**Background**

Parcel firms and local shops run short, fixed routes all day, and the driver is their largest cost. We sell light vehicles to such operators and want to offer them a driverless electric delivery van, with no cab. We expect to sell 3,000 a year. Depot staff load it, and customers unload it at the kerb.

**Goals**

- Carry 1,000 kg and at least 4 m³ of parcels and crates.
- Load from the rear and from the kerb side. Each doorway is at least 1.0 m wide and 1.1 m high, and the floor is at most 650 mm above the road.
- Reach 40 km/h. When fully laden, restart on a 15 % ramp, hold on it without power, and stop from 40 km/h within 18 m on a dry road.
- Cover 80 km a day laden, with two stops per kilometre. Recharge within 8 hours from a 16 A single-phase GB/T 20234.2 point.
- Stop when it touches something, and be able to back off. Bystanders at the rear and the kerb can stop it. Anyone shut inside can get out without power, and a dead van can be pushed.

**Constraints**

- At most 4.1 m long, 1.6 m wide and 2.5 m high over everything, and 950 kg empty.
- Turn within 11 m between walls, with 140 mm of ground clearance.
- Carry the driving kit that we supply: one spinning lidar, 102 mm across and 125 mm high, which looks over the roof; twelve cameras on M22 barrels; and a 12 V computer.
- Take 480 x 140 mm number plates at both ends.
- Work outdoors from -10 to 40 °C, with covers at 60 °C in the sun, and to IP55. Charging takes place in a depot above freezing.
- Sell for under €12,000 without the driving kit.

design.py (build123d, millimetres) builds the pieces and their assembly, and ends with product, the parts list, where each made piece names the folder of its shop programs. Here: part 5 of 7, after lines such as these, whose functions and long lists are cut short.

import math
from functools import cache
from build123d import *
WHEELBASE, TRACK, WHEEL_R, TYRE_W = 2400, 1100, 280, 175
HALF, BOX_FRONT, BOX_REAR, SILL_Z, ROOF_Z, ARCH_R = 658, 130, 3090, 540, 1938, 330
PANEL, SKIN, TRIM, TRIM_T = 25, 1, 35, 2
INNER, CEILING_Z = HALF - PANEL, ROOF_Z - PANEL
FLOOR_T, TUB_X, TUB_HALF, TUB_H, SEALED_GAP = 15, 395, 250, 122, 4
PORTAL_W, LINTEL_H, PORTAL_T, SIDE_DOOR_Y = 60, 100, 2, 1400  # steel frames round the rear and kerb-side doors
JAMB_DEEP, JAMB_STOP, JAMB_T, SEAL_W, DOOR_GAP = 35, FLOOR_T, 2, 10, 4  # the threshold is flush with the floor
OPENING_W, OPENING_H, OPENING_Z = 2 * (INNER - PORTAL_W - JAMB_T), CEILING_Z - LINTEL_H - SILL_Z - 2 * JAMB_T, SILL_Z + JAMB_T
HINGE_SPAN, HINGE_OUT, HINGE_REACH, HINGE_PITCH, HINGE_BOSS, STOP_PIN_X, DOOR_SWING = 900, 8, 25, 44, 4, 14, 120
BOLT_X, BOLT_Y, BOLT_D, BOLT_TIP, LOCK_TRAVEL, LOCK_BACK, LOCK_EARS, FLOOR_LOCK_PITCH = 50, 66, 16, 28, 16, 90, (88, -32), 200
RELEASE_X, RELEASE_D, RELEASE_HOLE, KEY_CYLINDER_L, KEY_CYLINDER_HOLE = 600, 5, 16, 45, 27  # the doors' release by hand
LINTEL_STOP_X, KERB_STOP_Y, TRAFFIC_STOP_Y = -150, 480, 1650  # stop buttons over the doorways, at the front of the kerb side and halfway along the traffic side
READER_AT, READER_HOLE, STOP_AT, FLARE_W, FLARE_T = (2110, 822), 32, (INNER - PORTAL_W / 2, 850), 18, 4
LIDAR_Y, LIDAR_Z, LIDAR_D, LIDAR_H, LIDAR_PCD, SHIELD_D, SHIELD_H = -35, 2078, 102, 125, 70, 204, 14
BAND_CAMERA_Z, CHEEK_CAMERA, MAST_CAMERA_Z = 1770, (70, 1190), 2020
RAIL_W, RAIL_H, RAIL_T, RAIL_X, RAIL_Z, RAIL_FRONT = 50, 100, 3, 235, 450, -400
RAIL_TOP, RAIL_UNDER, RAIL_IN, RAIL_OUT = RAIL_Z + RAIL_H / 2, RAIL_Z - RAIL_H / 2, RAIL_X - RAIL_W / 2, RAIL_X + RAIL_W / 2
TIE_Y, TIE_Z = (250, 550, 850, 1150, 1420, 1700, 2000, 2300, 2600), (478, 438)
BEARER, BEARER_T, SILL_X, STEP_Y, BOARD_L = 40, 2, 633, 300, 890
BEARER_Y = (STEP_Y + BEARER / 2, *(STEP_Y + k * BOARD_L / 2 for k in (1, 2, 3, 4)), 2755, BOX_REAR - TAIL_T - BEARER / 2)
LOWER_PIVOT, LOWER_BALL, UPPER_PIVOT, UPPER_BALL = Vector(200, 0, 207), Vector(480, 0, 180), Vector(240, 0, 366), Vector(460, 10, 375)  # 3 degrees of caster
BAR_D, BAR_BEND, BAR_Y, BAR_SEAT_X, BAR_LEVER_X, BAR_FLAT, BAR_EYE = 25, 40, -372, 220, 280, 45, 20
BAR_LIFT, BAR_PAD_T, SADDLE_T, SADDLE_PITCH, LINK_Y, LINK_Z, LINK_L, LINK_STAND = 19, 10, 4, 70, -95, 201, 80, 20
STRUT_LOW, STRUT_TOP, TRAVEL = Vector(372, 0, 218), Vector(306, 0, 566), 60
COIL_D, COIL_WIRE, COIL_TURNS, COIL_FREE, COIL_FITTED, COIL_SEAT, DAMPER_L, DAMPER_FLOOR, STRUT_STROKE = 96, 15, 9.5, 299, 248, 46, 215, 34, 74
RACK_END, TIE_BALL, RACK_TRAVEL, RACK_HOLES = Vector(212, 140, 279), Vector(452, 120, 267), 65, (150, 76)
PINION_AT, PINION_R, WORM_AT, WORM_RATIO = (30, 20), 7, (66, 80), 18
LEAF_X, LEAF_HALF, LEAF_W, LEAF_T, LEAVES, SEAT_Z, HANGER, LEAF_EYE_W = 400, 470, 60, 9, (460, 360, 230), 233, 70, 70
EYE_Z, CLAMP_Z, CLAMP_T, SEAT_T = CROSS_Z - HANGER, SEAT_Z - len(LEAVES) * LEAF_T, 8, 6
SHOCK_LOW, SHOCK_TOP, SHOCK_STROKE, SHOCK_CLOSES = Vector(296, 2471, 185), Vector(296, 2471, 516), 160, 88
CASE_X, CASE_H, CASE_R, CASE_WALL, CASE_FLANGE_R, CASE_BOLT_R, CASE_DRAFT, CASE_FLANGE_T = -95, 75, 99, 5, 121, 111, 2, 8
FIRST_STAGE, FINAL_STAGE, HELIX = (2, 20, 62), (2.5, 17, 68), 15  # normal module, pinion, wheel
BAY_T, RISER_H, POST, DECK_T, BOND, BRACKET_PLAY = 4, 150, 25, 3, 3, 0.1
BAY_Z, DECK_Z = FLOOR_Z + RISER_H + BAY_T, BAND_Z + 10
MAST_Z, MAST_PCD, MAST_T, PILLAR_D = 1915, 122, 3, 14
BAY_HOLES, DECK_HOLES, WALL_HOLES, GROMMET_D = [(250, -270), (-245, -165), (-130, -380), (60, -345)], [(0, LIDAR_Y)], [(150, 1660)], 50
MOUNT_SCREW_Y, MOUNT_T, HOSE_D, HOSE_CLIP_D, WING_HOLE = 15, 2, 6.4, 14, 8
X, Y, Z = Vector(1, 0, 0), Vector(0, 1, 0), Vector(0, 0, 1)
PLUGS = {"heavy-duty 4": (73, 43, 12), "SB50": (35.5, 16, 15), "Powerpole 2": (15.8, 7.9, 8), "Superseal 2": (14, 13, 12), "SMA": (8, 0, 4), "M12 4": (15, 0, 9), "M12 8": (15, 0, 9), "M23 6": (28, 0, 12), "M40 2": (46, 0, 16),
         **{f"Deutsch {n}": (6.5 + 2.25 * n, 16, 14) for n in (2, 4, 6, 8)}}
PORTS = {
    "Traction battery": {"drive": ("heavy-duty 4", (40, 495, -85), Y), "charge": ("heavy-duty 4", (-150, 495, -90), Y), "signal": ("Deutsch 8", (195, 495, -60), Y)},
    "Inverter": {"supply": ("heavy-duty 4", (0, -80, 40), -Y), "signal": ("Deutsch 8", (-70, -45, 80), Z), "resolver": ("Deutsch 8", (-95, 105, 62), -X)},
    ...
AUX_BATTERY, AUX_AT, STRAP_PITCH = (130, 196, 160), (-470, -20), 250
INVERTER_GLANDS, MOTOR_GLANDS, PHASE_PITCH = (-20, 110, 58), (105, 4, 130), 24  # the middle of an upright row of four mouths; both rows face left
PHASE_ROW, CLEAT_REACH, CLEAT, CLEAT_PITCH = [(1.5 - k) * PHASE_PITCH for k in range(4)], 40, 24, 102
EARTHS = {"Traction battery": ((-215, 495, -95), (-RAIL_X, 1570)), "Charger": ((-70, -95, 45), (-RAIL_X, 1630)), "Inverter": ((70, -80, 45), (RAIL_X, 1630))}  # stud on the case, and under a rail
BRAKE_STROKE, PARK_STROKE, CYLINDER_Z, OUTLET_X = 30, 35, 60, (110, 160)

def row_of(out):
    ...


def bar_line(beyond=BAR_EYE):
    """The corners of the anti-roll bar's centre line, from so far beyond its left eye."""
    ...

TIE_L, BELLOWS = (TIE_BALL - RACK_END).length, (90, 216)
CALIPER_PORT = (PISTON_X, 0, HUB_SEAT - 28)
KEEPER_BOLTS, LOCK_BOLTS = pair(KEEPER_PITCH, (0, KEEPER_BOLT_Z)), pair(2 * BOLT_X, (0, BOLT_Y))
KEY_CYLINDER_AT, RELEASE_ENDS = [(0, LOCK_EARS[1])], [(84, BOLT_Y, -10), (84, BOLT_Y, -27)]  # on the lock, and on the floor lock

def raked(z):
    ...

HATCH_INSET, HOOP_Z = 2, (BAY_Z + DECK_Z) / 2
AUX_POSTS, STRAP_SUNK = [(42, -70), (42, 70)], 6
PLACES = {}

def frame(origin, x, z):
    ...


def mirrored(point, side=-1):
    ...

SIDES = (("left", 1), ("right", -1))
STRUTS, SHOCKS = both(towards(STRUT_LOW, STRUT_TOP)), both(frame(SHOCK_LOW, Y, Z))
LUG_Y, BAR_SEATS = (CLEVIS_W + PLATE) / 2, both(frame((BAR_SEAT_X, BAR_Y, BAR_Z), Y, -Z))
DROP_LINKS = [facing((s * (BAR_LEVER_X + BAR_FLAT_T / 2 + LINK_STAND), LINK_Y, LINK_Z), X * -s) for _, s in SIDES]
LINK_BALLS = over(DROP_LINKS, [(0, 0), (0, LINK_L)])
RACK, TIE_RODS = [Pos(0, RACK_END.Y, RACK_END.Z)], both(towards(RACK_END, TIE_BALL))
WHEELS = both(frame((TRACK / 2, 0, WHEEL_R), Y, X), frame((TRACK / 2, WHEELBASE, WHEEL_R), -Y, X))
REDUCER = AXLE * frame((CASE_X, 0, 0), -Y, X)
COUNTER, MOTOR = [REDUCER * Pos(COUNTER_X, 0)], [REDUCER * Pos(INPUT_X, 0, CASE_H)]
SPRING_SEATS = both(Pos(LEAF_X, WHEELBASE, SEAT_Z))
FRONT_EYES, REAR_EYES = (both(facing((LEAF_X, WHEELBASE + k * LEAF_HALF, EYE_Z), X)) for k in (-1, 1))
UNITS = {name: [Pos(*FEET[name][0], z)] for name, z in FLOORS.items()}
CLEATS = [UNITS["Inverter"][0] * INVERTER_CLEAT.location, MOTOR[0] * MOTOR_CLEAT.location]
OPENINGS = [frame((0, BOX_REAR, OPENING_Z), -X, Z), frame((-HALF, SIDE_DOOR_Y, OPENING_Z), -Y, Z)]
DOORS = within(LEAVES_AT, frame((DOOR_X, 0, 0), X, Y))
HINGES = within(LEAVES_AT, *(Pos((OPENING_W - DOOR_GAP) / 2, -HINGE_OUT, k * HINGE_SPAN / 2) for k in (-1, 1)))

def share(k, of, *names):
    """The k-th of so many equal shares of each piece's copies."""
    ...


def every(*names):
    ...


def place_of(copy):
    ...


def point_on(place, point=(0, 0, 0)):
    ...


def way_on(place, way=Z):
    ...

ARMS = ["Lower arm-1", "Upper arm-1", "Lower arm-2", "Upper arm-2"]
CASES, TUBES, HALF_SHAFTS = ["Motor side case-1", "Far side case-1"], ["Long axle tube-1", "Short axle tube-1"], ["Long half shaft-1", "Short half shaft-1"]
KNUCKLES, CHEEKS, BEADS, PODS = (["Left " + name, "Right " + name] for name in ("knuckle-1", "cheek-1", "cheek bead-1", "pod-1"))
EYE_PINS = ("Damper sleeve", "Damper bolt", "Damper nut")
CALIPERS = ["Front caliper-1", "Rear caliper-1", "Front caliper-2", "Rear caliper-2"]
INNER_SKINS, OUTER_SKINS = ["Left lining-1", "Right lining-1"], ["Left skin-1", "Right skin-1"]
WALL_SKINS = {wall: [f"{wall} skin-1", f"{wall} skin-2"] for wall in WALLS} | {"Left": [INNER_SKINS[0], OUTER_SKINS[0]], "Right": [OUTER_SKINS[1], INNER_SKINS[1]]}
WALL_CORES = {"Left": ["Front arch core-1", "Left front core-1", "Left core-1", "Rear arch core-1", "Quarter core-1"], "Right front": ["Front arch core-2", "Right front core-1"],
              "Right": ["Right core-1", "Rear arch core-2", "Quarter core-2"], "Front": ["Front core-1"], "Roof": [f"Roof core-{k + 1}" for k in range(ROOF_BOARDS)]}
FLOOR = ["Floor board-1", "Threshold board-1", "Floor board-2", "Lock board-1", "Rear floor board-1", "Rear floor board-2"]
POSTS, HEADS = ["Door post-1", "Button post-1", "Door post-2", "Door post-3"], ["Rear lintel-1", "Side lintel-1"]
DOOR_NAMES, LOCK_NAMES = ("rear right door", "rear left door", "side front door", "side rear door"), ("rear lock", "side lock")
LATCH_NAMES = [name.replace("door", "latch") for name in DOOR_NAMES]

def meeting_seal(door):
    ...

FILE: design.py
def mechanism():
    bodies, joints, loops, couples, springs = {"frame": []}, [], [], [], []

    def link(name, kind, on, at, axis, members, travel=None, **more):
        bodies[name] = members
        joints.append({"name": name, "type": kind, "on": on, "moves": name, "at": at, "axis": axis, **({"range": travel} if travel else {}), **more})

    def couple(follows, drive, ratio, between, **more):
        couples.append({"follows": follows, "drive": drive, "ratio": ratio, "between": between, **more})

    def wheel(k):
        return share(k, 4, "Hub flange", "Brake disc", "Rim", "Tyre", "Wheel nut")

    def carrier(k):
        return [CALIPERS[k], *share(k, 4, "Hub housing", "Hub screw", "Caliper screw", "Speed sensor")]

    link("steering", "slide", "frame", RACK[0].position, X, every("Rack bar"), [-RACK_TRAVEL, RACK_TRAVEL])
    link("steering pinion", "hinge", "frame", point_on(RACK[0], (*PINION_AT, 40)), Z, every("Steering pinion"))
    link("steering rotor", "hinge", "frame", point_on(RACK[0], (-60, *WORM_AT)), X, every("Steering rotor"))
    couple("steering pinion", "steering", math.degrees(1 / PINION_R), ["Steering pinion-1", "Rack bar-1"], unit=True)
    couple("steering rotor", "steering pinion", WORM_RATIO, ["Steering rotor-1", "Steering pinion-1"], unit=True)

    swing = round(math.degrees(math.asin(TRAVEL / (LOWER_BALL - LOWER_PIVOT).length)))
    twist = round(2 * swing * (DROP_LINKS[0].position.X - LOWER_PIVOT.X) / (LINK_Y - BAR_Y))
    link("left bar lever", "hinge", "frame", BAR_SEATS[0].position, X, ["Anti-roll bar-1", *share(1, 4, "Link stud", "Link nut")])
    link("right bar lever", "hinge", "left bar lever", BAR_SEATS[1].position, X, share(3, 4, "Link stud", "Link nut"), [-twist, twist], flexes="Anti-roll bar-1")
    for k, (side, s) in enumerate(SIDES):
        lower, upper, knuckle, strut = (f"{side} {what}" for what in ("lower wishbone", "upper wishbone", "knuckle", "strut"))
        arm = ("Pivot sleeve", "Pivot bush", "Pivot seal", "Grease nipple")
        link(lower, "hinge", "frame", mirrored(LOWER_PIVOT, s), Y * -s,
             [*share(k, 2, "Lower arm", "Strut lug", "Link lug", "Lower ball joint", "Lower joint bolt"), *share(2 * k, 4, *arm, "Link stud", "Link nut"), *share(2 * k, 8, *EYE_PINS)], [-swing, swing])
        link(upper, "hinge", "frame", mirrored(UPPER_PIVOT, s), Y * -s, [*share(k, 2, "Upper arm", "Upper ball joint", "Upper joint bolt"), *share(2 * k + 1, 4, *arm)])
        link(knuckle, "ball", lower, mirrored(LOWER_BALL, s), mirrored((UPPER_BALL - LOWER_BALL).normalized(), s),
             [KNUCKLES[k], *carrier(2 * k), *share(k, 2, "Lower ball stud", "Upper ball stud", "Ball stud nut", "Tie rod stud", "Tie rod stud nut")])
        link(f"{side} tie rod", "ball", "steering", mirrored(RACK_END, s), way_on(TIE_RODS[k]), share(k, 2, "Tie rod", "Tie rod end", "Tie rod lock nut"))
        link(strut, "hinge", lower, mirrored(STRUT_LOW, s), Y, share(k, 2, "Strut tube", "Coil spring") + share(2 * k, 8, "Damper bush"))
        link(f"{strut} rod", "slide", strut, point_on(STRUTS[k], Z * 160), way_on(STRUTS[k]), share(k, 2, "Strut rod") + share(2 * k + 1, 8, "Damper bush"))
        link(f"{side} front wheel", "hinge", knuckle, WHEELS[2 * k].position, X, wheel(2 * k))
        link(f"{side} drop link", "ball", lower, DROP_LINKS[k].position, Z, share(k, 2, "Drop link"))
        loops += [{"between": [f"{side} drop link", f"{side} bar lever"], "at": LINK_BALLS[2 * k + 1].position, "axis": X, "type": "ball"},
                  {"between": [upper, knuckle], "at": mirrored(UPPER_BALL, s), "axis": Z, "type": "ball"},
                  {"between": [f"{side} tie rod", knuckle], "at": mirrored(TIE_BALL, s), "axis": Z, "type": "ball"},
                  {"between": [f"{strut} rod", "frame"], "at": mirrored(STRUT_TOP, s), "axis": Y}]
        springs.append({"copy": f"Coil spring-{k + 1}", "from": [strut, point_on(STRUTS[k], Z * COIL_SEAT)], "to": [f"{strut} rod", point_on(STRUTS[k], Z * (COIL_SEAT + COIL_FITTED))]})
        springs.append({"copy": f"Bellows-{k + 1}", "from": ["frame", point_on(RACK[0], X * s * BELLOWS[0])], "to": ["steering", point_on(RACK[0], X * s * BELLOWS[1])]})  # no spring: it only stretches with the rack
    springs.append({"copy": "Anti-roll bar-1", "from": ["left bar lever", bar_line(0)[0]], "to": ["right bar lever", bar_line(0)[-1]]})

    axle = ["Leaf spring-1", *CASES, *TUBES, *carrier(1), *carrier(3), "Brake tee-2", "Tee bolt-2", "Tee nut-2", *share(4, 8, *EYE_PINS), *share(6, 8, *EYE_PINS), *share(1, 2, "Cable cleat", "Cleat bolt"),
            *every("Tube flange", "Axle end", "Spring seat", "Seat web", "Shock lug", "Tee tab", "Axle tube screw", "Case bolt", "Case nut", "Dowel", "Bearing outer ring", "Roller outer ring", "Bearing shim", "Taper bearing cup",
                   "Input seal", "Axle seal", "Drain plug", "Breather", "Motor stator", "Motor screw", "U-bolt", "U-bolt nut", "Clamp plate")]
    # Both leaf springs bend and twist, and their shackles swing
    bounce, roll = round(math.degrees(TRAVEL / LEAF_HALF)), round(math.degrees(TRAVEL / (2 * LEAF_X)))
    link("rear bounce", "hinge", "frame", Vector(0, WHEELBASE - LEAF_HALF, EYE_Z), X, ["Leaf spring-2"], [-bounce, bounce], flexes="Leaf spring-2")
    link("rear axle", "hinge", "rear bounce", SPRING_SEATS[1].position, Y, axle, [-roll, roll], flexes="Leaf spring-2")
    for k, (side, s) in enumerate(SIDES):
        springs.append({"copy": f"Leaf spring-{k + 1}", "from": ["frame", FRONT_EYES[k].position], "to": ["rear axle", SPRING_SEATS[k].position]})
        shock = f"{side} shock"
        link(shock, "ball", "rear axle", mirrored(SHOCK_LOW, s), way_on(SHOCKS[k]), share(k, 2, "Shock tube") + share(2 * k + 4, 8, "Damper bush"))  # its eyes tilt on rubber
        link(f"{shock} rod", "slide", shock, point_on(SHOCKS[k], Z * 160), way_on(SHOCKS[k]), share(k, 2, "Shock rod") + share(2 * k + 5, 8, "Damper bush"))
        loops.append({"between": [f"{shock} rod", "frame"], "at": mirrored(SHOCK_TOP, s), "axis": X, "type": "ball"})
        link(f"{side} rear wheel", "hinge", "rear axle", WHEELS[2 * k + 1].position, X, [*wheel(2 * k + 1), HALF_SHAFTS[k], *share(k, 2, "Side gear")])
        couple(f"{side} rear wheel", "final drive", 1, [f"Side gear-{k + 1}", "Differential carrier-1"], unit=True)  # in a bend the two wheels differ and average 1
    link("final drive", "hinge", "rear axle", REDUCER.position, X, every("Differential carrier", "Ring gear", "Ring gear bolt", "Taper bearing cone"))
    link("countershaft", "hinge", "rear axle", COUNTER[0].position, X, every("Countershaft", "Counter gear", "Key", "Roller inner ring"))
    link("drive motor", "hinge", "rear axle", MOTOR[0].position, X, every("Input shaft", "Motor rotor", "Bearing inner ring"))
    couple("countershaft", "final drive", -FINAL_STAGE[2] / FINAL_STAGE[1], ["Countershaft-1", "Ring gear-1"])
    couple("drive motor", "countershaft", -FIRST_STAGE[2] / FIRST_STAGE[1], ["Input shaft-1", "Counter gear-1"])

    link("service brake", "slide", "frame", point_on(UNITS["Brake booster"][0], (40, 0, CYLINDER_Z)), X, every("Brake plunger"), [0, BRAKE_STROKE])
    link("parking brake", "slide", "frame", point_on(UNITS["Parking actuator"][0], (0, 0, -35)), X, every("Parking puller"), [0, PARK_STROKE])
    for k, name in enumerate(LOCK_NAMES):
        link(name, "slide", "frame", point_on(OPENINGS[k], LOCK_BOLTS[0]), -Z, share(k, 2, "Lock bolt"), [0, LOCK_TRAVEL])
    for k, name in enumerate(DOOR_NAMES):
        link(LATCH_NAMES[k], "slide", "frame", PLACES["Latch"][k].position, Z, share(k, 4, "Latch"), [0, LOCK_TRAVEL])
        leaf = share(k, 4, "Door pan", "Door core", "Lock stile", "Hinge stile", "Door liner", "Hinge leaf", "Hinge bolt", "Door handle", "Handle screw", "Keeper", "Keeper bolt", "Keeper nut")
        link(name, "hinge", "frame", HINGES[2 * k].position, way_on(HINGES[2 * k]), leaf + meeting_seal(k), [0, DOOR_SWING],
             after=dict.fromkeys((LOCK_NAMES[k // 2], LATCH_NAMES[k]), LOCK_TRAVEL), holds_by=share(2 * k, 8, "Hinge base", "Hinge leaf"))
    stops = [{"joint": name, "at": DOOR_SWING, "between": share(2 * k, 8, "Hinge leaf", "Stop pin")} for k, name in enumerate(DOOR_NAMES)]
    bends = [pressed for k in (0, 1) for pressed in ([f"Meeting seal-{k + 1}", f"Door pan-{2 * k + 2}"], [f"Bump stop-{k + 1}", TUBES[k]], share(k, 2, "Bellows", "Tie rod"))]
    return {"bodies": bodies, "joints": joints, "stops": stops, "loops": loops, "couples": couples, "springs": springs, "bends": bends}


# ---------------------------------------------------------------- order of assembly

def put(these, way, travel=150):
    return [{"put": these, "from": way, "travel": travel}]


def fit(these, way=Z, travel=45):
    """Each copy comes along that way of its own; those that come the same way share a step."""
    steps = {}
    for copy in these:
        steps.setdefault(tuple(round(v, 5) + 0 for v in way_on(place_of(copy), way)), []).append(copy)
    return [{"put": some, "from": way, "travel": travel} for way, some in steps.items()]

def stick_on(hosts):
    """The tie mounts go on while their faces lie open."""
    return fit([copy for copy, (_, host, _) in zip(every("Tie mount"), STUCK_MOUNTS.values()) if host in hosts], travel=20)


def poured(*beads):
    return [{"put": every(bead), "in_place": "poured"} for bead in beads]


def singly(these, travel=45):
    return [step for copy in these for step in fit([copy], travel=travel)]


def led_in(copy, travel, *onward):
    """From its place a copy leaves along its own axis, and then by these moves."""
    return {"put": [copy], "path": [way_on(place_of(copy)) * travel, *onward]}


def aside(name, steps, *path):
    """A sub-assembly, and its way in: straight moves from its place outward."""
    way = {} if not path else {"path": list(path)} if len(path) > 1 else {"from": path[0].normalized(), "travel": path[0].length}
    return [{"group": name, "steps": steps}, {"put": ["@" + name], **way}]


def from_the_sides(*names, travel=150):
    return [step for k, (_, s) in enumerate(SIDES) for step in put(share(k, 2, *names), X * s, travel)]


def wheel_end_steps(k):
    def mine(*names):
        return share(k, 4, *names)

    return [*fit(mine("Hub housing", "Hub flange"), travel=120), *singly(mine("Hub screw"), 28), *fit(mine("Speed sensor"), travel=75), *fit(mine("Brake disc"), travel=100),
            *fit([CALIPERS[k]], -X, 100), *fit(mine("Caliper screw"), travel=28)]


def eye_steps(k):
    return [*fit(share(k, 4, "Damper bush"), travel=60), *fit(share(k, 4, "Damper sleeve"), travel=60)]


def front_corner_steps(k):
    side, s = SIDES[k]

    def mine(*names):
        return share(k, 2, *names)

    def wishbone(level, j, *welded):
        def its(*names):
            return share(j, 4, *names)
        return [*put([ARMS[j]], Z), *put(its("Pivot sleeve"), Y, 200), *welded, *fit(its("Pivot bush")), *fit(its("Pivot seal", "Grease nipple"), travel=20), *put(its("Pivot pin"), Y, 200),
                *fit(mine(f"{level} ball joint", f"{level} ball stud"), travel=80), *fit(mine(f"{level} joint bolt"))]

    axis = way_on(STRUTS[k])
    return aside(f"{side} corner", [
        *aside(f"{side} lower wishbone", wishbone("Lower", 2 * k, *put(mine("Strut lug"), Z, 80), *put(mine("Link lug"), -Y))),
        *aside(f"{side} upright", [*put([KNUCKLES[k]], Z), *wheel_end_steps(2 * k)], Z * 200), *fit(share(2 * k, 4, "Ball stud nut"), travel=20),
        *aside(f"{side} coil-over", [*put(mine("Strut tube"), axis), *put(mine("Coil spring"), axis, 200), *put(mine("Strut rod"), axis, 220),
                                     *eye_steps(k)], axis * 300),  # the rod stays in; its eye and seat screw on over the compressed spring
        *fit(share(2 * k, 8, "Damper bolt"), travel=100), *fit(share(2 * k, 8, "Damper nut"), travel=25),
        *aside(f"{side} upper wishbone", wishbone("Upper", 2 * k + 1), Z * 36, axis * 250), *fit(share(2 * k + 1, 4, "Ball stud nut"), travel=20)], Z * -40, X * s * 450)


def rear_axle_steps():
    def bearings(k):
        rings = [("Taper bearing cup", "Taper bearing cone"), ("Roller outer ring", "Roller inner ring"), ("Bearing outer ring", "Bearing inner ring")]
        return [step for names in rings for step in put(share(k, 2, *names), X)]

    gears = [
        *aside("differential", [*put(every("Differential carrier", "Side gear"), X), *put(every("Ring gear"), X), *fit(every("Ring gear bolt"))]),
        *aside("countershaft", [*put(every("Countershaft"), X), *fit(every("Key"), X), *put(every("Counter gear"), X)], Y * -150), *put(every("Input shaft"), -Y)]
    steps = [
        *put(CASES[1:], X), *put(["Bearing shim-2"], X), *bearings(1), *put(every("Dowel"), X, 30), *aside("gears in mesh", gears, X * 150),
        *bearings(0), *put(["Bearing shim-1"], X), *put(CASES[:1], X), *fit(every("Case bolt"), travel=90), *fit(every("Case nut"), travel=90),
        *fit(every("Axle seal", "Input seal", "Drain plug", "Breather"), travel=60)]
    for k, (side, s) in enumerate(SIDES):
        welded = [*put([TUBES[k]], Z), *put(share(k, 2, "Tube flange"), X * -s), *put(share(k, 2, "Axle end"), X * s), *put(share(k, 2, "Seat web"), -Z), *put(share(k, 2, "Spring seat"), -Z),
                  *fit(share(k, 2, "Shock lug"), -Z), *([] if k else put(every("Tee tab"), Y))]
        steps += [*aside(f"{side} axle tube", welded, X * s * 150), *(led_in(screw, 35, Z * math.copysign(200, place_of(screw).position.Z - WHEEL_R)) for screw in share(k, 2, "Axle tube screw")),
                  *put([HALF_SHAFTS[k]], X * s, 700)]
    return [*steps, *put(every("Motor stator", "Motor rotor"), X, 600), *fit(every("Motor screw"), travel=240), *wheel_end_steps(1), *wheel_end_steps(3),
            *fit(["Brake tee-2"]), *fit(["Tee bolt-2"]), *fit(["Tee nut-2"]),
            *put(every("Leaf spring"), -Z, 200), *put(every("U-bolt"), Z, 200), *put(every("Clamp plate"), -Z), *fit(every("U-bolt nut"))]


def chassis_steps():
    return [
        *put(every("Rail"), Z), *put(every("Cross tube"), -Z), *put(["End beam-1"], -Y), *put(["End beam-2"], Y), *put(every("Bulkhead"), -Z), *put(every("Tower plate", "Nose leg", "Lamp carrier", "Actuator plate"), Z),
        *put(every("Web plate", "Drag strut"), -Z, 300), *fit(every("Bar pad")), *from_the_sides("Spring hanger", "Shackle hanger", "Outrigger", "Body mount"), *from_the_sides("Shackle eye"),
        *put(every("Shock bracket"), Z), *put(every("Bumper bracket"), -Y), *put(every("Bumper beam", "Tail beam"), -Z), *fit(every("Earth stud")),
        *fit(every("Tray rivet nut", "Stop rivet nut", "Battery rivet nut", "Rail tie mount")), *put(every("Beam rivet nut"), Y),
        *fit(every("Clip rivet nut"), -Z), *fit(every("Hose clip")), *fit(every("Clip bolt")),
        *put(every("Aiming spring"), Y), *(step for k in (0, 1) for step in put(share(k, 2, "Headlamp", "Lamp ring"), Y)), *fit(every("Headlamp screw")),
        *fit(every("Bump stop")), *fit(["Brake tee-1"]), *fit(["Tee bolt-1"]), *fit(["Tee nut-1"]),
        *aside("steering gear", [*put(every("Rack housing", "Rack bar", "Steering pinion", "Steering motor", "Steering rotor", "Tie rod"), Z), *fit(every("Bellows"), travel=350),
                                 *fit(every("Tie rod lock nut"), travel=60), *(step for k in (0, 1) for step in put(share(k, 2, "Tie rod end", "Tie rod stud"), way_on(TIE_RODS[k])))], Z * -250),
        *fit(every("Rack bolt")), *front_corner_steps(0), *front_corner_steps(1),
        *(step for k, (_, s) in enumerate(SIDES) for step in put(share(2 * k, 4, "Caster shim"), -Z, 100) + put(share(2 * k + 1, 4, "Caster shim"), X * s, 45)), *singly(every("Pivot bolt"), 37),
        *fit(["Damper bolt-2", "Damper bolt-4"], travel=100), *fit(["Damper nut-2", "Damper nut-4"]), *fit(every("Tie rod stud nut")),
        *aside("anti-roll bar", [*put(every("Anti-roll bar"), Z), *({"put": every("Bar bush")[k::2], "along": "Anti-roll bar-1"} for k in (1, 0))], Z * -20, Y * -60, Z * -60),
        *fit(every("Bar saddle")), *fit(every("Saddle bolt")), *from_the_sides("Drop link", "Link stud", travel=40), *fit(every("Link nut"), travel=18),
        *fit(every("Shackle bush")), *fit(every("Shackle sleeve"), travel=90), *aside("rear axle", rear_axle_steps(), Z * -300), *put(every("Shackle plate"), -Z),
        *fit(every("Spring bolt"), travel=120), *fit(every("Spring nut")),
        *(step for k in (0, 1) for step in aside(f"shock {k + 1}", [*put(share(k, 2, "Shock tube", "Shock rod"), Z), *eye_steps(k + 2)], Y * 100)),
        *fit(share(1, 2, "Damper bolt"), travel=100), *singly(share(1, 2, "Damper nut")),
        *put(every("Parking actuator", "Parking puller"), -Z), *fit(every("Actuator bolt")),
        *aside("power tray", [*put(every("Power tray"), Z), *put(every("Inverter", "Charger"), Z, 300), *fit(every("Power unit bolt"))], Z * -320),
        *fit(every("Cable cleat")), *fit(every("Cleat bolt")), *fit(every("Tray bolt")),
        *({"put": [nut], "path": [Z * -25, X * math.copysign(100, -place_of(nut).position.X), Z * 400]} for nut in every("Earth nut"))]


def body_steps():
    def sandwich(wall, way):
        skins = WALL_SKINS[wall]
        return aside(f"{wall.lower()} wall", [*singly([skins[0], *WALL_CORES[wall], skins[1]]), *stick_on(skins)], way)

    def door(k):
        def mine(*names):
            return share(k, 4, *names)
        hinges = [step for j in (0, 1) for step in fit(share(2 * k + j, 8, "Hinge base", "Hinge leaf"), -Y)]
        return aside(DOOR_NAMES[k], [*singly(mine("Door pan", "Lock stile", "Hinge stile", "Door core", "Door liner")), *hinges, *fit(mine("Door handle"), -Y), *fit(mine("Keeper"), Y),
                                     *fit(mine("Hinge bolt", "Handle screw", "Keeper bolt")), *fit(mine("Keeper nut")), *fit(meeting_seal(k), Y)], way_on(DOORS[k]) * -150)

    return [
        *put(every("Bearer", "Short bearer"), Z), *from_the_sides("Side sill", "Rear sill"), *put(every("Skirt stay", "Inlet bracket"), -Z), *put(POSTS, Z), *put(HEADS, Z), *fit(every("Camera key plate")),
        *fit(every("Body rivet nut", "Lashing rivet nut", "Lock rivet nut")), *put(every("Plate rivet nut"), Y),
        *(step for plank in FLOOR for step in put([plank], Z)), *fit(every("Floor screw", "Lashing ring")), *fit(every("Lashing bolt", "Floor grommet", "Blind grommet")),
        *poured("Floor seam"), *stick_on(POSTS), *put(every("Riser", "Wheel tub"), Z),
        *aside("nose frame", [*put(every("Bay floor"), Z), *put(every("Hoop post", "Rear hoop post"), Z), *put(every("Head rail", "Cheek bracket"), -Y), *put(every("Sensor deck"), Z),
                              *put(every("Lidar bracket", "Band bracket", "Pod bracket"), Z), *fit(every("Bracket clinch nut", "Strap nut", "Grommet", "Deck grommet")),
                              *put(every("Standoff", "Panel stud"), -Z), *fit(every("Panel rivet nut"), -Z), *stick_on(every("Bay floor", "Sensor deck"))], Z * 150),
        *sandwich("Front", Y * 150), *sandwich("Left", X * 150), *sandwich("Right front", X * -150), *sandwich("Right", X * -150), *fit(every("Wall grommet")),
        *put(every("Well strip"), -Z), *poured("Tub seam"), *fit(every("Screwed tie mount"), travel=20), *fit(every("Tie mount screw"), travel=20),
        *fit(every("Upright jamb"), Y), *fit(every("Cross jamb"), Y), *fit(every("Upright seal"), -Y), *fit(every("Cross seal"), -Y),
        *fit(["Camera-10", "Camera-11", *every("Stop button", "Card reader")], travel=70), *fit([f"Panel nut-{n}" for n in (10, 11, 13, 16, 17, 18, 19)]),
        *(step for k in range(4) for step in door(k)), *(led_in(bolt, 60, Z * 1300) for bolt in every("Post bolt")), *fit(every("Stop pin")),
        *(step for k in (0, 1) for step in put(share(k, 2, "Lock", "Latch"), Z) + put(share(k, 2, "Floor lock", "Lock bolt"), -Z)), *fit(every("Lock screw", "Floor lock screw")), *fit(every("Key cylinder"), travel=60),
        *sandwich("Roof", Z * 150), *from_the_sides("Front post trim", "Rear post trim"), *put(every("Roof side trim"), Z), *put(every("Roof end trim"), Z),
        *({"put": every(name), "path": [Z * 200, X * 200, Y * -700]} for name in ("Auxiliary battery", "Battery strap", "Strap bolt")),
        *put(every("Computer", "Fuse box", "Controller board"), Z), *put(every("Brake booster", "Brake plunger"), Z), *put(every("Satellite aerial"), Z), *put(every("Horn"), -Z),
        *fit(every("Bay unit bolt", "Board screw"))]


def order():
    def cameras(*numbers):
        return [*fit([f"Camera-{n}" for n in numbers], travel=60), *fit([f"Panel nut-{n}" for n in numbers])]

    return [
        *chassis_steps(), *aside("body", body_steps(), Z * 250), *singly(every("Body bolt")), *fit(every("Leg bolt")), *fit(every("Leg nut")),
        *put(every("Traction battery"), -Z, 250), *fit(every("Battery bolt")), *put(every("Controller cover"), Z), *fit(every("Cover screw")),
        *poured("Left cheek bead", "Right cheek bead"), *(step for k, (_, s) in enumerate(SIDES) for step in put([CHEEKS[k]], Vector(s, -1, 0).normalized(), 280)),
        *fit(["Camera-7", "Camera-8"], travel=60), *(led_in(f"Panel nut-{n}", 300, Y * -700) for n in (7, 8)),
        *aside("fascia", [*put(every("Fascia"), Z), *cameras(9)], Y * -450),
        *fit(every("Fascia screw", "Wing clip")), *put(every("Splash shield"), -Z, 60), *fit(every("Splash screw"), travel=20),
        *put(every("Band"), -Y, 600), *put(every("Band spacer"), Z), *fit(every("Pod spacer")), *fit(PODS, travel=100), *cameras(1, 3, 4, 5, 6),
        *put(every("Roof cap"), Z), *poured("Cheek seam", "Cap seam"), *fit(every("Pillar grommet", "Cap grommet")), *fit(every("Pillar")),
        *aside("lidar", [*put(every("Lidar plate"), Z), *fit(every("Post nut")), *put(every("Lidar"), Z), *fit(every("Pedestal post", "Lidar screw")), *cameras(2)], Z * 150),
        *fit(every("Pillar screw"), travel=130), *put(every("Pedestal"), Z, 300), *fit(every("Post screw")), *put(every("Lidar shield"), Z), *fit(every("Shield screw")),
        *put(every("Panel seal"), -Y), *fit(every("Panel gasket")),
        {"put": every("Front panel"), "turn": {"at": [0, raked(BAY_Z) + HATCH_INSET, BAY_Z + DOOR_GAP], "axis": X, "angle": 4}, "path": [Z * 15, Y * -150]}, *fit(every("Panel screw")),
        *put(every("Bumper"), -Y, 300), *put(every("Front contact edge"), -Y, 200),
        *aside("rear bumper", [*put(every("Rear bumper"), Z), *fit(every("Tail lamp", "Key switch"), travel=60), *fit([*every("Tail lamp bolt"), "Panel nut-14"]), *cameras(12)], Y * 550),
        *put(every("Rear contact edge", "Plate lamp"), Y), *fit([*every("Bumper screw", "Rear bumper screw", "Edge screw"), "Panel nut-15"]),
        *fit(every("Number plate")), *fit(every("Front plate screw", "Rear plate screw")), *fit(every("Left skirt", "Right skirt")), *fit(every("Charge inlet"), travel=90), *fit(every("Skirt screw", "Inlet screw")),
        *(step for k, (side, s) in enumerate(SIDES) for step in put([f"{side.title()} front flare-1", f"Rear flare-{k + 1}"], X * s)), *fit(every("Side reflector")),
        *(step for k in range(4) for step in aside(f"wheel {k + 1}", [*put(share(k, 4, "Rim"), Z), *fit(share(k, 4, "Tyre"), travel=200)], way_on(WHEELS[k]) * 250)), *fit(every("Wheel nut"))]


# ---------------------------------------------------------------- wiring and brake lines

CORNERS = ("FL", "RL", "FR", "RR")
PINS = {  # the vehicle controller's connectors, from pin 1
    "J1": ["+12V_IN", "GND"],
    "J2": ["HEAD_L", "POSITION", "TURN_L", "GND", "HEAD_R", "POSITION", "TURN_R", "GND", "LOOP_B", "LOOP_C", "CAN1_H", "CAN1_L", "WAKE_BRAKE", "RUN", "CAN2_H", "CAN2_L", "HORN", "GND", "SOUNDER", "WAKE"],
    "J3": ["CAN1_H", "CAN1_L", "WAKE_STEER", "WAKE", "GND", "RUN", "WAKE", "GND", "RUN", "WAKE", "GND", "PLUGGED", "RUN", "REVERSE"],
    "J4": [*(net for corner in CORNERS for net in (f"FEED_{corner}", f"SPEED_{corner}")), *(net for turn in ("TURN_L", "TURN_R") for net in ("POSITION", "STOP_LAMP", turn, "REVERSE", "GND")),
           "LOOP_C", "LOOP_D", "POSITION", "GND", "KEY_FEED", "KEY"],
    "J5": ["BOLT_REAR", "GND", "BOLTED_REAR", "BOLT_SIDE", "GND", "BOLTED_SIDE"],
    "J6": ["LOCK_REAR", "GND", "SHUT_REAR", "LOCK_SIDE", "GND", "SHUT_SIDE", *["READERS", "GND", "RS485_A", "RS485_B"] * 2, "LOOP_A", "LOOP_B", "STOP_A", "STOP_B"]}


def mounts(host, out, *rows):
    """Tie mounts on one face: name, place, the bundle's direction and its diameter."""
    return {name: (frame(at, along, out), host, bundle) for name, at, along, bundle in rows}


def rail_row(name, side, z, count, bundle):
    return mounts("Rail-1" if side > 0 else "Rail-2", X * -side, *((f"{name} {k + 1}", (side * RAIL_IN, y, z), Y, bundle) for k, y in enumerate(TIE_Y[:count])))


def wall_drop(name, side, y, skin=None):
    return mounts(skin or INNER_SKINS[side < 0], X * -side, *((f"{name} {k + 1}", (side * INNER, y, z), Z, 6) for k, z in enumerate((1720, 1360, 1000))))


BAY_UNDER, DECK_TOP, RELEASE_TIES = BAY_Z - BAY_T, DECK_Z + DECK_T, (1000, 640, 280)
# Under the floor every mount is pushed into a hole or screwed on, and a bolted clip holds each brake hose where it begins to flex
RAIL_MOUNTS = {
    **rail_row("signal", 1, TIE_Z[0], 9, 19), **rail_row("brake", 1, TIE_Z[1], 6, 7), **rail_row("power", -1, TIE_Z[0], 5, 18), **mounts("Rail-1", -X, ("brake 0", (RAIL_IN, -170, 482), Y, 7)),
    **mounts("Rail-1", X, ("FL tie", (RAIL_OUT, 130, RAIL_Z + 20), Z, 5)), **mounts("Rail-2", -X, ("FR tie", (-RAIL_OUT, 130, RAIL_Z + 20), Z, 5)),
    **mounts("End beam-1", Y, ("edge tie", (310, RAIL_FRONT, RAIL_Z), Z, 4), ("beam tie", (10, RAIL_FRONT, 482), X, 7))}
HOSE_CLIPS = {
    **mounts("Rail-1", -Z, ("left hose clip", (RAIL_X, -135, RAIL_UNDER), X, HOSE_D)), **mounts("Rail-2", -Z, ("right hose clip", (-RAIL_X, -135, RAIL_UNDER), X, HOSE_D)),
    **mounts("Rail-1", -X, ("rear hose clip", (RAIL_IN, TIE_Y[6], TIE_Z[1]), Y, HOSE_D))}
SCREWED_MOUNTS = {
    **mounts("Bay floor-1", -Z, ("under 1", (190, -100, BAY_UNDER), Y, 20), ("under 2", (170, 20, BAY_UNDER), Y, 20), ("under 3", (-40, 135, BAY_UNDER), X, 8), ("under 4", (-200, -5, BAY_UNDER), Y, 16),
             *((f"{side} lamp tie", (60 + 220 * s, -305, BAY_UNDER), X, 6) for side, s in SIDES)),
    **mounts("Rear floor board-1", -Z, ("axle tie", (60, 2200, SILL_Z), X, 8), ("RL tie", (290, 2200, SILL_Z), X, 5), ("tail 1", (90, 2880, SILL_Z), X, 10), ("left tail tie", (420, 2880, SILL_Z), X, 7)),
    **mounts("Rear floor board-2", -Z, ("RR tie", (-290, 2200, SILL_Z), X, 5), ("tail 2", (-170, 2880, SILL_Z), X, 8), ("right tail tie", (-420, 2880, SILL_Z), X, 8)),
    **mounts("Lock board-1", -Z, ("floor tie 1", (-60, SIDE_DOOR_Y, SILL_Z), X, 5), ("floor tie 2", (-370, SIDE_DOOR_Y, SILL_Z), X, 5))}
STUCK_MOUNTS = {
    **mounts("Bay floor-1", Z, ("bay 0", (275, -130, BAY_Z), Y, 13), ("bay 1", (330, -130, BAY_Z), Y, 16), ("bay 2", (140, -225, BAY_Z), X, 15), ("bay 3", (-70, -235, BAY_Z), X, 12), ("bay 4", (470, -90, BAY_Z), X, 12)),
    **mounts("Front skin-2", -Y, ("wall 1", (0, BOX_FRONT, 1060), Z, 18), ("wall 2", (0, BOX_FRONT, 1450), Z, 18), ("wall 3", (360, BOX_FRONT, 890), X, 12),
             *((f"{side} cheek tie", (380 * s, BOX_FRONT, CHEEK_CAMERA[1]), X, 4) for side, s in SIDES)),
    **mounts("Sensor deck-1", Z, *(row for side, s in SIDES for row in ((f"{side} deck tie", (210 * s, -190, DECK_TOP), X, 7), (f"{side} pod tie", (490 * s, -80, DECK_TOP), Y, 4)))),
    **mounts("Roof skin-1", -Z, *((f"roof {k + 1}", (WALL_HOLES[0][0], y, CEILING_Z), Y, 13) for k, y in enumerate((400, 720, 1040, 1500, 1960, 2360, 2760))),
             *((name, (x, y, CEILING_Z), X, 6) for name, x, y in (("lock tie", -220, SIDE_DOOR_Y), ("left reader tie", 470, READER_AT[0]), ("reader tie", -100, READER_AT[0]),
                                                                 ("right reader tie", -470, READER_AT[0]), ("stop tie", 470, 2900), ("kerb tie 1", -150, KERB_STOP_Y), ("kerb tie 2", -470, KERB_STOP_Y), ("traffic tie", 470, TRAFFIC_STOP_Y)))),
    **wall_drop("left reader", 1, READER_AT[0]), **wall_drop("right reader", -1, READER_AT[0]), **wall_drop("stop", 1, 2900), **wall_drop("kerb stop", -1, KERB_STOP_Y, "Right front skin-2"),
    **wall_drop("traffic stop", 1, TRAFFIC_STOP_Y),
    **{f"{name} release {z}": (opening * frame((RELEASE_X, PANEL, z), Z, Y), post, RELEASE_D) for name, opening, post in zip(LOCK_NAMES, OPENINGS, POSTS[::2]) for z in RELEASE_TIES}}
BREAKOUTS = {"apron": (*BAY_HOLES[3], BAY_UNDER - 30), "shaft": (*BAY_HOLES[0], BAY_Z + 10), "well": (*BAY_HOLES[1], BAY_Z + 10), "mast": (*DECK_HOLES[0], DECK_TOP + 20)}

# Free length from each end or hold to the next, in the order of the runs
CUT_LENGTHS = {
    "Traction": [165], "Charge": [125], "Motor earth": [38, 455, 40], "Phase U": [38, 455, 40], "Phase V": [38, 455, 40], "Phase W": [38, 455, 40], "Traction battery earth": [205],
    "Charger earth": [145], "Inverter earth": [165], "Resolver": [385], "Mains": [275], "Power": [142, 143, 240, 360, 375, 335], "Battery": [145, 275], "Brake supply": [215],
    "Computer supply": [310],
    "Main": [135, 116, 120, 117, 126, 200, 220, 205, 215, 525, 435, 425, 245, 195, 300, 230, 155, 170, 215, 275, 126, 345, 350, 325, 300, 425, 465, 370, 285, 475, 295, 310, 290,
             530, 285, 290, 310, 245, 155, 430, 165, 265, 225, 280, 370, 415, 265, 345, 280, 370, 415],
    "Body": [285, 290, 300, 290, 310, 295, 325, 300, 295, 360, 510, 465, 110, 430, 470, 340, 305, 315, 380, 165, 730, 670, 405, 415, 350, 400, 275, 230, 285, 335, 595, 460, 235,
             330, 380, 365, 210, 275, 225, 460, 235, 330, 380, 365, 210, 275, 225, 255, 330, 350, 275, 210, 415, 275, 210],
    "Front brake line": [600], "Rear brake line": [550, 340, 445, 535], "Front left brake hose": [235, 390], "Rear left brake hose": [395], "Front right brake hose": [235, 390],
    "Rear right brake hose": [625],
}


def plug(copy, port=None):
    ports, place = PORTS[copy.rpartition("-")[0]], place_of(copy)
    kind, foot, out = ports[port or next(iter(ports))]
    return {"on": copy, "by": kind, "at": point_on(place, Vector(foot) + out * PLUGS[kind][2]), "out": way_on(place, out), "row": way_on(place, row_of(out)), "keyed": "coloured key and label"}


def terminal(copy, by, at, out, **more):
    return {"on": copy, "by": by, "at": point_on(place_of(copy), at), "out": way_on(place_of(copy), out), **more}


def headers(*refs):
    return {ref: {"board": "Controller board-1", "ref": ref, "out": -Y} for ref in refs}


def along_row(name, first, last):
    return [f"{name} {k}" for k in range(first, last + 1)]


def down_through(hole):
    return [(*hole, BAY_Z + 25), (*hole, BAY_UNDER - 25)]


def supply(net, start, end, size, amps, colours=("red", "black"), pin=1):
    return [[name, f"{start}.{pin + k}", f"{end}.{k + 1}", f"{size} {colours[k]}", amps] for k, name in enumerate((net, "HV-" if net == "HV+" else "GND"))]


def leads(ref, pin, end, amps, first=1):
    """Single wires from consecutive pins of the controller."""
    colours = {"GND": "black", "WAKE": "red", "RUN": "violet", "POSITION": "grey", "STOP_LAMP": "brown", "TURN_L": "yellow", "TURN_R": "green"}
    return [[net, f"{ref}.{pin + k}", f"{end}.{first + k}", f"0.5 mm2 {colours.get(net, 'white')}", a] for k, (net, a) in enumerate(zip(PINS[ref][pin - 1:], amps))]


def cable(kind, d, start, pin, end, nets, amps=0.05, colours=("brown", "blue", "yellow", "green", "white", "grey", "pink", "violet")):
    return {"kind": f"{len(nets)}x{kind}", "d": d, "from": start, "to": end, "cores": [[net, str(pin + k), str(k + 1), colours[k], amps] for k, net in enumerate(nets)]}


def can_pair(start, pin, end, bus="CAN1"):
    return cable("0.35 twisted pair cable", 4.2, start, pin, end, [f"{bus}_H", f"{bus}_L"], colours=("yellow", "green"))


def video(*numbers):
    """Ends and coax of these cameras; the two low ones have the computer's first inputs."""
    inputs = [9, 12, 8, 6, 4, 11, 1, 2, 10, 3, 5, 7]
    ends = {name: end for n in numbers for name, end in ((f"camera {n}", plug(f"Camera-{n}") | ({"after": f"Panel nut-{n}"} if n in (1, 3, 4, 5, 6, 7, 8) else {})),
                                                         (f"input {n}", plug("Computer-1", f"camera {inputs.index(n) + 1}")))}
    return ends, [{"kind": "coax RG174", "d": 2.8, "from": f"input {n}", "to": f"camera {n}", "amps": 0.2} for n in numbers]


def taut(*stops):
    """The length between two ties that stand in line."""
    places = [table[stop][0] for stop in stops for table in (RAIL_MOUNTS, SCREWED_MOUNTS, STUCK_MOUNTS, HOSE_CLIPS) if stop in table]
    if len(places) == 2:
        span = places[1].position - places[0].position
        return all(span.cross(way_on(place, X)).length < 1 for place in places) and round(span.length) + 2


def harness(name, after, ends, runs, wires=(), cables=(), cover=None, holds=()):
    lengths, holds, laid = iter(CUT_LENGTHS.get(name, ())), dict(holds), []
    jacketed = set(ends) - {pin.partition(".")[0] for wire in wires for pin in wire[1:3]}
    for run in runs:
        via = []
        for k, stop in enumerate(run):
            via += [stop, taut(stop, run[k + 1]) or next(lengths, 0)] if isinstance(stop, str) and k < len(run) - 1 else [stop]
            if stop in BREAKOUTS:
                holds[stop] = {"at": BREAKOUTS[stop], "along": Z}
            if stop in HOSE_CLIPS:
                place = HOSE_CLIPS[stop][0]
                holds[stop] = {"by": f"Hose clip-{list(HOSE_CLIPS).index(stop) + 1}", "at": point_on(place, Z * HOSE_CLIP_D / 2), "along": way_on(place, X)}
            for piece, table in (("Rail tie mount", RAIL_MOUNTS), ("Screwed tie mount", SCREWED_MOUNTS), ("Tie mount", STUCK_MOUNTS)):
                if stop in table:
                    place, _, bundle = table[stop]
                    holds[stop] = {"tie": f"{piece}-{list(table).index(stop) + 1}", "at": point_on(place, Z * (7 + bundle / 2)), "along": way_on(place, X)}
        laid.append({"via": via, "cover": cover} if cover and run[-1] not in jacketed else via)
    return {"name": name, "after": after, "ends": ends, "holds": holds, "runs": laid, "wires": list(wires), "cables": list(cables)}


def power_harnesses():
    # All plugs under the floor are sealed; the open SB50 plugs lie in the dry bay. The 96 V plugs carry the pack's interlock loop. Serrated nuts hold the ring terminals
    pack, inverter, charger, fuses, motor, orange = "Traction battery-1", "Inverter-1", "Charger-1", "Fuse box-1", "Motor stator-1", ("orange", "orange")
    earth, tray, late, rated = "16 mm2 flex green-yellow", "Tray bolt-1", "Battery bolt-1", {"amps": 100}
    interlock = [[net, f"a.{pin}", f"b.{pin}", "0.5 mm2 blue", 0.02] for pin, net in ((3, "INTERLOCK_OUT"), (4, "INTERLOCK_BACK"))]
    mains = [[net, str(pin), str(pin), colour, amps] for pin, (net, colour, amps) in enumerate(
        [("L", "brown", 15), ("N", "blue", 15), ("PE", "green-yellow", 0), ("CP", "white 0.5 mm2", 0.02), ("CC", "grey 0.5 mm2", 0.02)], 1)]

    def link(name, after, start, end, via=(), **content):
        return harness(name, after, {"a": start, "b": end}, [["a", *via, "b"]], **content)

    return [
        *(link(name, late, plug(pack, port) | rated, plug(*unit) | rated, wires=[*supply("HV+", "a", "b", size, amps, orange), *interlock])
          for name, port, unit, size, amps in (("Traction", "drive", (inverter, "supply"), "35 mm2 flex", 87), ("Charge", "charge", (charger, "pack"), "10 mm2 flex", 34))),
        # Between their cleats the motor's leads lie in a level half loop, which the axle's travel only tilts
        *(link(name, tray, terminal(inverter, "screw", Vector(INVERTER_GLANDS) + Z * up, X), terminal(motor, "lead", Vector(MOTOR_GLANDS) - Y * up, Z),
               ["cleat 1", *(tuple(point_on(CLEATS[1], (x, up, z))) for x, z in ((120, 190), (175, 112), (120, 34))), "cleat 2"], wires=[[net, "a.1", "b.1", *wire]],
               holds={f"cleat {k}": {"by": f"Cable cleat-{k}", "at": point_on(cleat, (0, up, CLEAT / 2)), "along": X} for k, cleat in enumerate(CLEATS, 1)})
          for up, (name, net, *wire) in zip(PHASE_ROW, [("Motor earth", "PE", earth), *((f"Phase {phase}", phase, "35 mm2 flex orange", 76) for phase in "UVW")])),
        *(link(f"{unit} earth", tray, terminal(f"{unit}-1", "ring M8", (x, y + math.copysign(10, y), z), Z, row=Y * math.copysign(1, y), after=tray if k else late),
               terminal(f"Earth stud-{k + 1}", "ring M8", Z, X * math.copysign(1, -x), row=-Z), wires=[["PE", "a.1", "b.1", earth]]) for k, (unit, ((x, y, z), _)) in enumerate(EARTHS.items())),
        link("Resolver", tray, plug(inverter, "resolver"), plug(motor), [(-145, 1980, 280)],
             cables=[cable("0.35 screened robot cable", 6.8, "a", 1, "b", ["REF+", "REF-", "SIN+", "SIN-", "COS+", "COS-", "TEMP+", "TEMP-"])]),
        link("Mains", tray, plug(charger, "mains"), plug("Charge inlet-1") | {"after": "Inlet screw-1"}, cables=[{"kind": "5x2.5 cable", "d": 10, "from": "a", "to": "b", "cores": mains}]),
        harness("Power", "Leg nut-1", {"feed": plug(fuses, "converter"), "fuse": plug(fuses, "steering"), "converter": plug(charger, "low"), "steering": plug("Steering motor-1", "supply")},
                [["feed", (-235, -120, 770), "well"], ["fuse", (-270, -110, 770), "well"], ["well", (-235, -110, 640), "under 4", *along_row("power", 1, 5)], ["power 5", (-165, 1640, 478), "converter"],
                 ["under 4", (-145, 150, 630), "steering"]],
                supply("+12V", "converter", "feed", "16 mm2 flex", 50) + supply("+12V_STEERING", "fuse", "steering", "16 mm2 flex", 42), cover="tape"),
        harness("Battery", "Leg nut-1", {"box": plug(fuses, "battery"), **{name: terminal("Auxiliary battery-1", "ring M6", (*post, AUX_BATTERY[2] + 8), X, row=Z) for name, post in zip(("minus", "plus"), AUX_POSTS)}},
                [["box", "plus"], ["box", (-320, -10, 900), "minus"]], [["+12V", "box.1", "plus.1", "16 mm2 flex red", 50], ["GND", "box.2", "minus.1", "16 mm2 flex black", 50]]),
        link("Brake supply", "Leg nut-1", plug(fuses, "brake"), plug("Brake booster-1", "supply"), wires=supply("+12V_BRAKE", "a", "b", "AWG10 flex", 25)),
        link("Computer supply", "Leg nut-1", plug(fuses, "computer"), plug("Computer-1", "supply"), [(-195, -30, 840), (-150, -150, 770)], wires=supply("+12V_COMPUTER", "a", "b", "AWG14", 11))]


def main_harness():
    """From the controller to the nose, and down the left rail to the tail."""
    ends, coax = video(9, 12)
    ends |= {**headers("J1", "J2", "J3", "J4", "J5"), "fuses": plug("Fuse box-1", "controller"), "front edge": plug("Front contact edge-1"), "rear edge": plug("Rear contact edge-1"),
             "horn": plug("Horn-1"), "key": plug("Key switch-1"), "plate lamp": plug("Plate lamp-1") | {"after": "Panel nut-15"}, "rear lock": plug("Floor lock-1"), "side lock": plug("Floor lock-2"),
             **{name: plug(f"{unit}-1", "signal") for name, unit in (("computer", "Computer"), ("booster", "Brake booster"), ("steering", "Steering motor"), ("pack", "Traction battery"),
                                                                    ("inverter", "Inverter"), ("charger", "Charger"), ("parking", "Parking actuator"))},
             **{corner: plug(f"Speed sensor-{k + 1}") for k, corner in enumerate(CORNERS)},
             **{f"{side} {lamp.lower()}": plug(f"{lamp}-{k + 1}") for k, (side, _) in enumerate(SIDES) for lamp in ("Headlamp", "Tail lamp")}}
    runs = [
        ["J1", "bay 0"], ["J2", "bay 0"], ["J3", "bay 1"], ["J4", "bay 1"], ["J5", "bay 1"], ["bay 0", (235, -210, 725), "bay 2", "bay 3"], ["bay 2", (190, -180, 750), "computer"], ["bay 3", "booster"],
        ["bay 3", (-190, -170, 830), (-250, 20, 890), "fuses"], ["bay 3", (-155, -170, 830), (-135, -40, 885), "input 9"], ["bay 3", (-135, -170, 830), (-110, -40, 885), "input 12"],
        ["bay 2", (60, -290, 765), "apron"], ["apron", (40, -345, 580), "camera 9"], ["left lamp tie", (335, -350, 600), "edge tie", (305, -400, 320), "front edge"], ["apron", (30, -290, 660), "horn"],
        ["bay 2", (215, -250, 765), "shaft"], ["bay 1", (290, -240, 775), "shaft", (225, -225, 645), "under 1", "under 2", *along_row("signal", 1, 9), (175, 2810, 485), "tail 1", "tail 2"],
        ["under 2", (255, 120, 620), "FL tie"], ["under 2", (100, 140, 690), "under 3", (-245, 135, 655), "FR tie"],
        ["signal 1", (120, 360, 440), (-70, 360, 370), "steering"], ["signal 5", (180, 1570, 400), (175, 1550, 305), "pack"], ["signal 6", (130, 1790, 455), "inverter"],
        ["signal 6", (100, 1840, 480), (-40, 1770, 440), "charger"], ["signal 7", (165, 2150, 490), "axle tie", "RR tie"], ["signal 7", (170, 2125, 500), (215, 2195, 522), "RL tie"], ["signal 9", "parking"],
        ["signal 9", (165, 2800, 485), (215, 2872, 522), "left tail tie", (530, 2890, 470), (560, 2930, 425), "key"], ["tail 2", "right tail tie", (-500, 2900, 480), (-508, 2990, 425), "rear edge"],
        ["right tail tie", (-530, 2890, 475), (-558, 2950, 425), "camera 12"], ["tail 2", (-280, 2885, 520), (-290, 2920, 470), "plate lamp"], ["tail 1", (20, 2890, 520), "rear lock"],
        ["signal 4", (150, 1300, 485), (60, SIDE_DOOR_Y - 10, 520), "floor tie 1", "floor tie 2", "side lock"]]
    wires = [*supply("+12V_IN", "fuses", "J1", "AWG16", 8), *leads("J2", 9, "front edge", [0.05] * 2), *leads("J4", 19, "rear edge", [0.05] * 2), *leads("J2", 13, "booster", [0.05] * 2, 3),
             *leads("J3", 3, "steering", [0.05], 5), *leads("J3", 4, "pack", [0.3] * 3, 5), *leads("J3", 7, "inverter", [0.2] * 3, 5), *leads("J3", 10, "charger", [0.05] * 3, 5),
             *leads("J3", 13, "parking", [0.4], 5), *leads("J3", 14, "inverter", [0.05], 8), *leads("J2", 17, "horn", [1.2, 1.2, 0.4]), *leads("J2", 20, "fuses", [0.1], 5),
             *leads("J4", 21, "plate lamp", [0.1] * 2), *leads("J4", 23, "key", [0.05] * 2), ["+12V_PARKING", "fuses.3", "parking.3", "AWG14 red", 8], ["GND", "fuses.4", "parking.4", "AWG14 black", 8]]
    for k, (side, s) in enumerate(SIDES):
        front, rear = CORNERS[2 * k:2 * k + 2]
        runs += [["apron", (60 + 80 * s, -325, 630), f"{side} lamp tie", (395 * s, -305, 650), f"{side} headlamp"], [f"{side} tail tie", (545 * s, 2960, 490), f"{side} tail lamp"],
                 [f"{front} tie", (300 * s, 135, 370), (410 * s, 160, 330), front], [f"{rear} tie", (360 * s, 2180, 440), (400 * s, 2200, 320), rear]]
        wires += [*leads("J2", 1 + 4 * k, f"{side} headlamp", [1.2, 0.2, 0.3, 1.7]), *leads("J4", 9 + 5 * k, f"{side} tail lamp", [0.1, 0.2, 0.2, 0.2, 0.7])]
    chain = ["steering", "pack", "inverter", "charger", "parking"]
    cables = [*coax, can_pair("J2", 11, "booster"), can_pair("J2", 15, "computer", "CAN2"), can_pair("J3", 1, chain[0]), *(can_pair(a, 3, b) for a, b in zip(chain, chain[1:])),
              *(cable("0.35 twisted robot cable", 4, "J4", 1 + 2 * k, corner, PINS["J4"][2 * k:2 * k + 2]) for k, corner in enumerate(CORNERS)),
              *(cable("0.5 cable", 5, "J5", 1 + 3 * k, name, PINS["J5"][3 * k:3 * k + 3], 1) for k, name in enumerate(LOCK_NAMES))]
    return harness("Main", "Leg nut-1", ends, runs, wires, cables, "tape")


def body_harness():
    """Up the front wall to the brow, and along the ceiling to locks, readers and the stop buttons."""
    upper, buttons = (1, 2, 3, 4, 5, 6, 7, 8, 10, 11), {"stop": 1, "rear stop": 2, "traffic stop": 5, "side stop": 3, "kerb stop": 4}
    ends, cables = video(*upper)
    ends |= {**headers("J6"), "lidar": plug("Lidar-1"), "lidar input": plug("Computer-1", "lidar"), "aerial": plug("Satellite aerial-1"), "aerial input": plug("Computer-1", "aerial"),
             "rear lock": plug("Lock-1"), "side lock": plug("Lock-2"), "left reader": plug("Card reader-1"), "right reader": plug("Card reader-2"),
             **{name: plug(f"Stop button-{k}") for name, k in buttons.items()}}
    x, z = WALL_HOLES[0]
    runs = [
        *(["wall 1", f"input {n}"] for n in upper), ["wall 1", (-30, -100, 900), (-40, -175, 810), "lidar input"], ["wall 1", (5, -80, 890), (0, -135, 800), "aerial input"],
        ["J6", "bay 4", (540, -10, 780), (470, 100, 880), "wall 3", (80, 115, 920), "wall 1", "wall 2", "mast"], ["mast", "lidar"], ["mast", (0, LIDAR_Y - 10, MAST_Z + 20), "camera 2"],
        ["mast", (0, -130, 1800), "camera 1"], ["left deck tie", (320, -130, 1730), "aerial"],
        ["wall 2", (x / 2, 60, z - 70), (x, BOX_FRONT - 20, z), (x, BOX_FRONT + 50, z), (x, 260, 1800), *along_row("roof", 1, 7)], ["roof 3", (40, SIDE_DOOR_Y - 10, 1900), "lock tie", "side stop"],
        ["roof 5", (260, 2100, 1900), "left reader tie"], ["roof 5", (60, 2100, 1900), "reader tie", "right reader tie"],
        ["roof 7", (280, 2890, 1900), "stop tie", *along_row("stop", 1, 3), (610, 2920, 875), "stop"], *(["roof 7", end] for end in ("rear lock", "camera 10", "camera 11"))]
    for k, (side, s) in enumerate(SIDES):
        runs += [["wall 1", (110 * s, 118, 1180), f"{side} cheek tie", f"camera {7 + k}"], ["mast", (50 * s, -130, 1790), f"{side} deck tie", f"camera {3 + k}"],
                 [f"{side} deck tie", (440 * s, -180, 1725), f"{side} pod tie", f"camera {5 + k}"],
                 [f"{side} reader tie", *along_row(f"{side} reader", 1, 3), (555 * s, READER_AT[0], 870), f"{side} reader"]]
        cables += [cable("0.5 cable", 5, "J6", 1 + 3 * k, LOCK_NAMES[k], PINS["J6"][3 * k:3 * k + 3], 1), cable("0.35 twisted pair cable", 5, "J6", 7 + 4 * k, f"{side} reader", PINS["J6"][6:10], 0.1)]
    runs += [["roof 7", "rear stop"], ["lock tie", "side lock"],
             ["roof 1", (70, KERB_STOP_Y - 5, 1900), *along_row("kerb tie", 1, 2), *along_row("kerb stop", 1, 3), (-540, KERB_STOP_Y, 895), "kerb stop"],
             ["roof 4", (260, TRAFFIC_STOP_Y - 10, 1900), "traffic tie", *along_row("traffic stop", 1, 3), (540, TRAFFIC_STOP_Y, 895), "traffic stop"]]
    wires = []
    for pin, contact, colour in ((15, 1, "brown"), (17, 3, "yellow")):  # each channel runs through one contact of every button
        feed, back = PINS["J6"][pin - 1:pin + 1]
        chain = [f"J6.{pin}", *(f"{name}.{contact + k}" for name in reversed(buttons) for k in (0, 1)), f"J6.{pin + 1}"]
        nets = [feed, *(f"{feed}{k}" for k in range(1, len(buttons))), back]
        wires += [[net, start, end, f"0.5 mm2 {colour}", 0.05] for net, start, end in zip(nets, chain[::2], chain[1::2])]
    cables += [{"kind": "Cat6 cable", "d": 6, "from": "lidar input", "to": "lidar", "amps": 1},
               {"kind": "coax RG174", "d": 2.8, "from": "aerial input", "to": "aerial", "amps": 0.05}]
    return harness("Body", "Leg nut-1", ends, runs, wires, cables, "tape")


def brake_lines():
    """Two circuits of braided PTFE hose, front and rear."""
    def line(name, after, start, end, *via):
        return harness(name, after, {"a": start, "b": end}, [["a", *via, "b"]], cables=[{"kind": "PTFE brake hose 6x3", "d": HOSE_D, "from": "a", "to": "b"}])

    def tee(k, side=0):
        return terminal(f"Brake tee-{k}", "fitting", (22 * side, 20 if side else 40, 8), X * side if side else Y)

    outlets = [terminal("Brake booster-1", "fitting", (x, -30, CYLINDER_Z), -Y) for x in OUTLET_X]
    calipers = [terminal(copy, "fitting", CALIPER_PORT, -Z) for copy in CALIPERS]
    x, y = BAY_HOLES[2]
    lines = [line("Front brake line", "Leg nut-1", outlets[1], tee(1), (-175, -380, 765), *down_through((x, y + 8)), (-100, -300, 600), (-10, -130, 560)),
             line("Rear brake line", "Leg nut-1", outlets[0], tee(2), (-200, -405, 775), *down_through((x, y - 8)), (-110, -380, 530), "beam tie", (150, -330, 482), "brake 0", (200, 110, 482),
                  *along_row("brake", 1, 6), "rear hose clip", (140, 2250, 455), (110, 2400, 470))]
    for k, (side, s) in enumerate(SIDES):
        lines += [line(f"Front {side} brake hose", "Tie rod stud nut-1", tee(1, s), calipers[2 * k], f"{side} hose clip", (350 * s, -125, 390), (385 * s, -105, 290)),
                  line(f"Rear {side} brake hose", "Actuator bolt-1", tee(2, -s), calipers[2 * k + 1], *[(CASE_X, 2530, 335)] * k, (320 * s, 2515, 315))]
    return lines


def harnesses():
    return [*power_harnesses(), main_harness(), body_harness(), *brake_lines()]


def release_cables():
    """From each lock along its lintel, down a post and through the floor to the floor lock; the kerb side's passes under a bearer."""
    (head, _, drop), post = RELEASE_ENDS[0], PANEL + 7 + RELEASE_D / 2
    down = [((head, BOLT_Y, OPENING_H - drop), X), ((RELEASE_X - 110, post + 10, OPENING_H - drop), X), *(((RELEASE_X, post, z), -Z) for z in (OPENING_H - 100, *RELEASE_TIES)),
            ((RELEASE_X, BOLT_Y, FLOOR_T + 5), -Z), ((RELEASE_X, BOLT_Y, 0), -Z), ((RELEASE_X - 45, BOLT_Y, -42), -X)]
    past_frame = [((RAIL_OUT + 20, BOLT_Y, RELEASE_ENDS[1][2]), -X), ((SIDE_DOOR_Y - BEARER_Y[2], BOLT_Y, -BEARER - 12), -X)]
    return [{"d": RELEASE_D, "finish": "black plastic", "through": [["frame", point_on(opening, at), way_on(opening, way)] for at, way in (*down, past, (RELEASE_ENDS[1], -X))]}
            for opening, past in zip(OPENINGS, past_frame)]
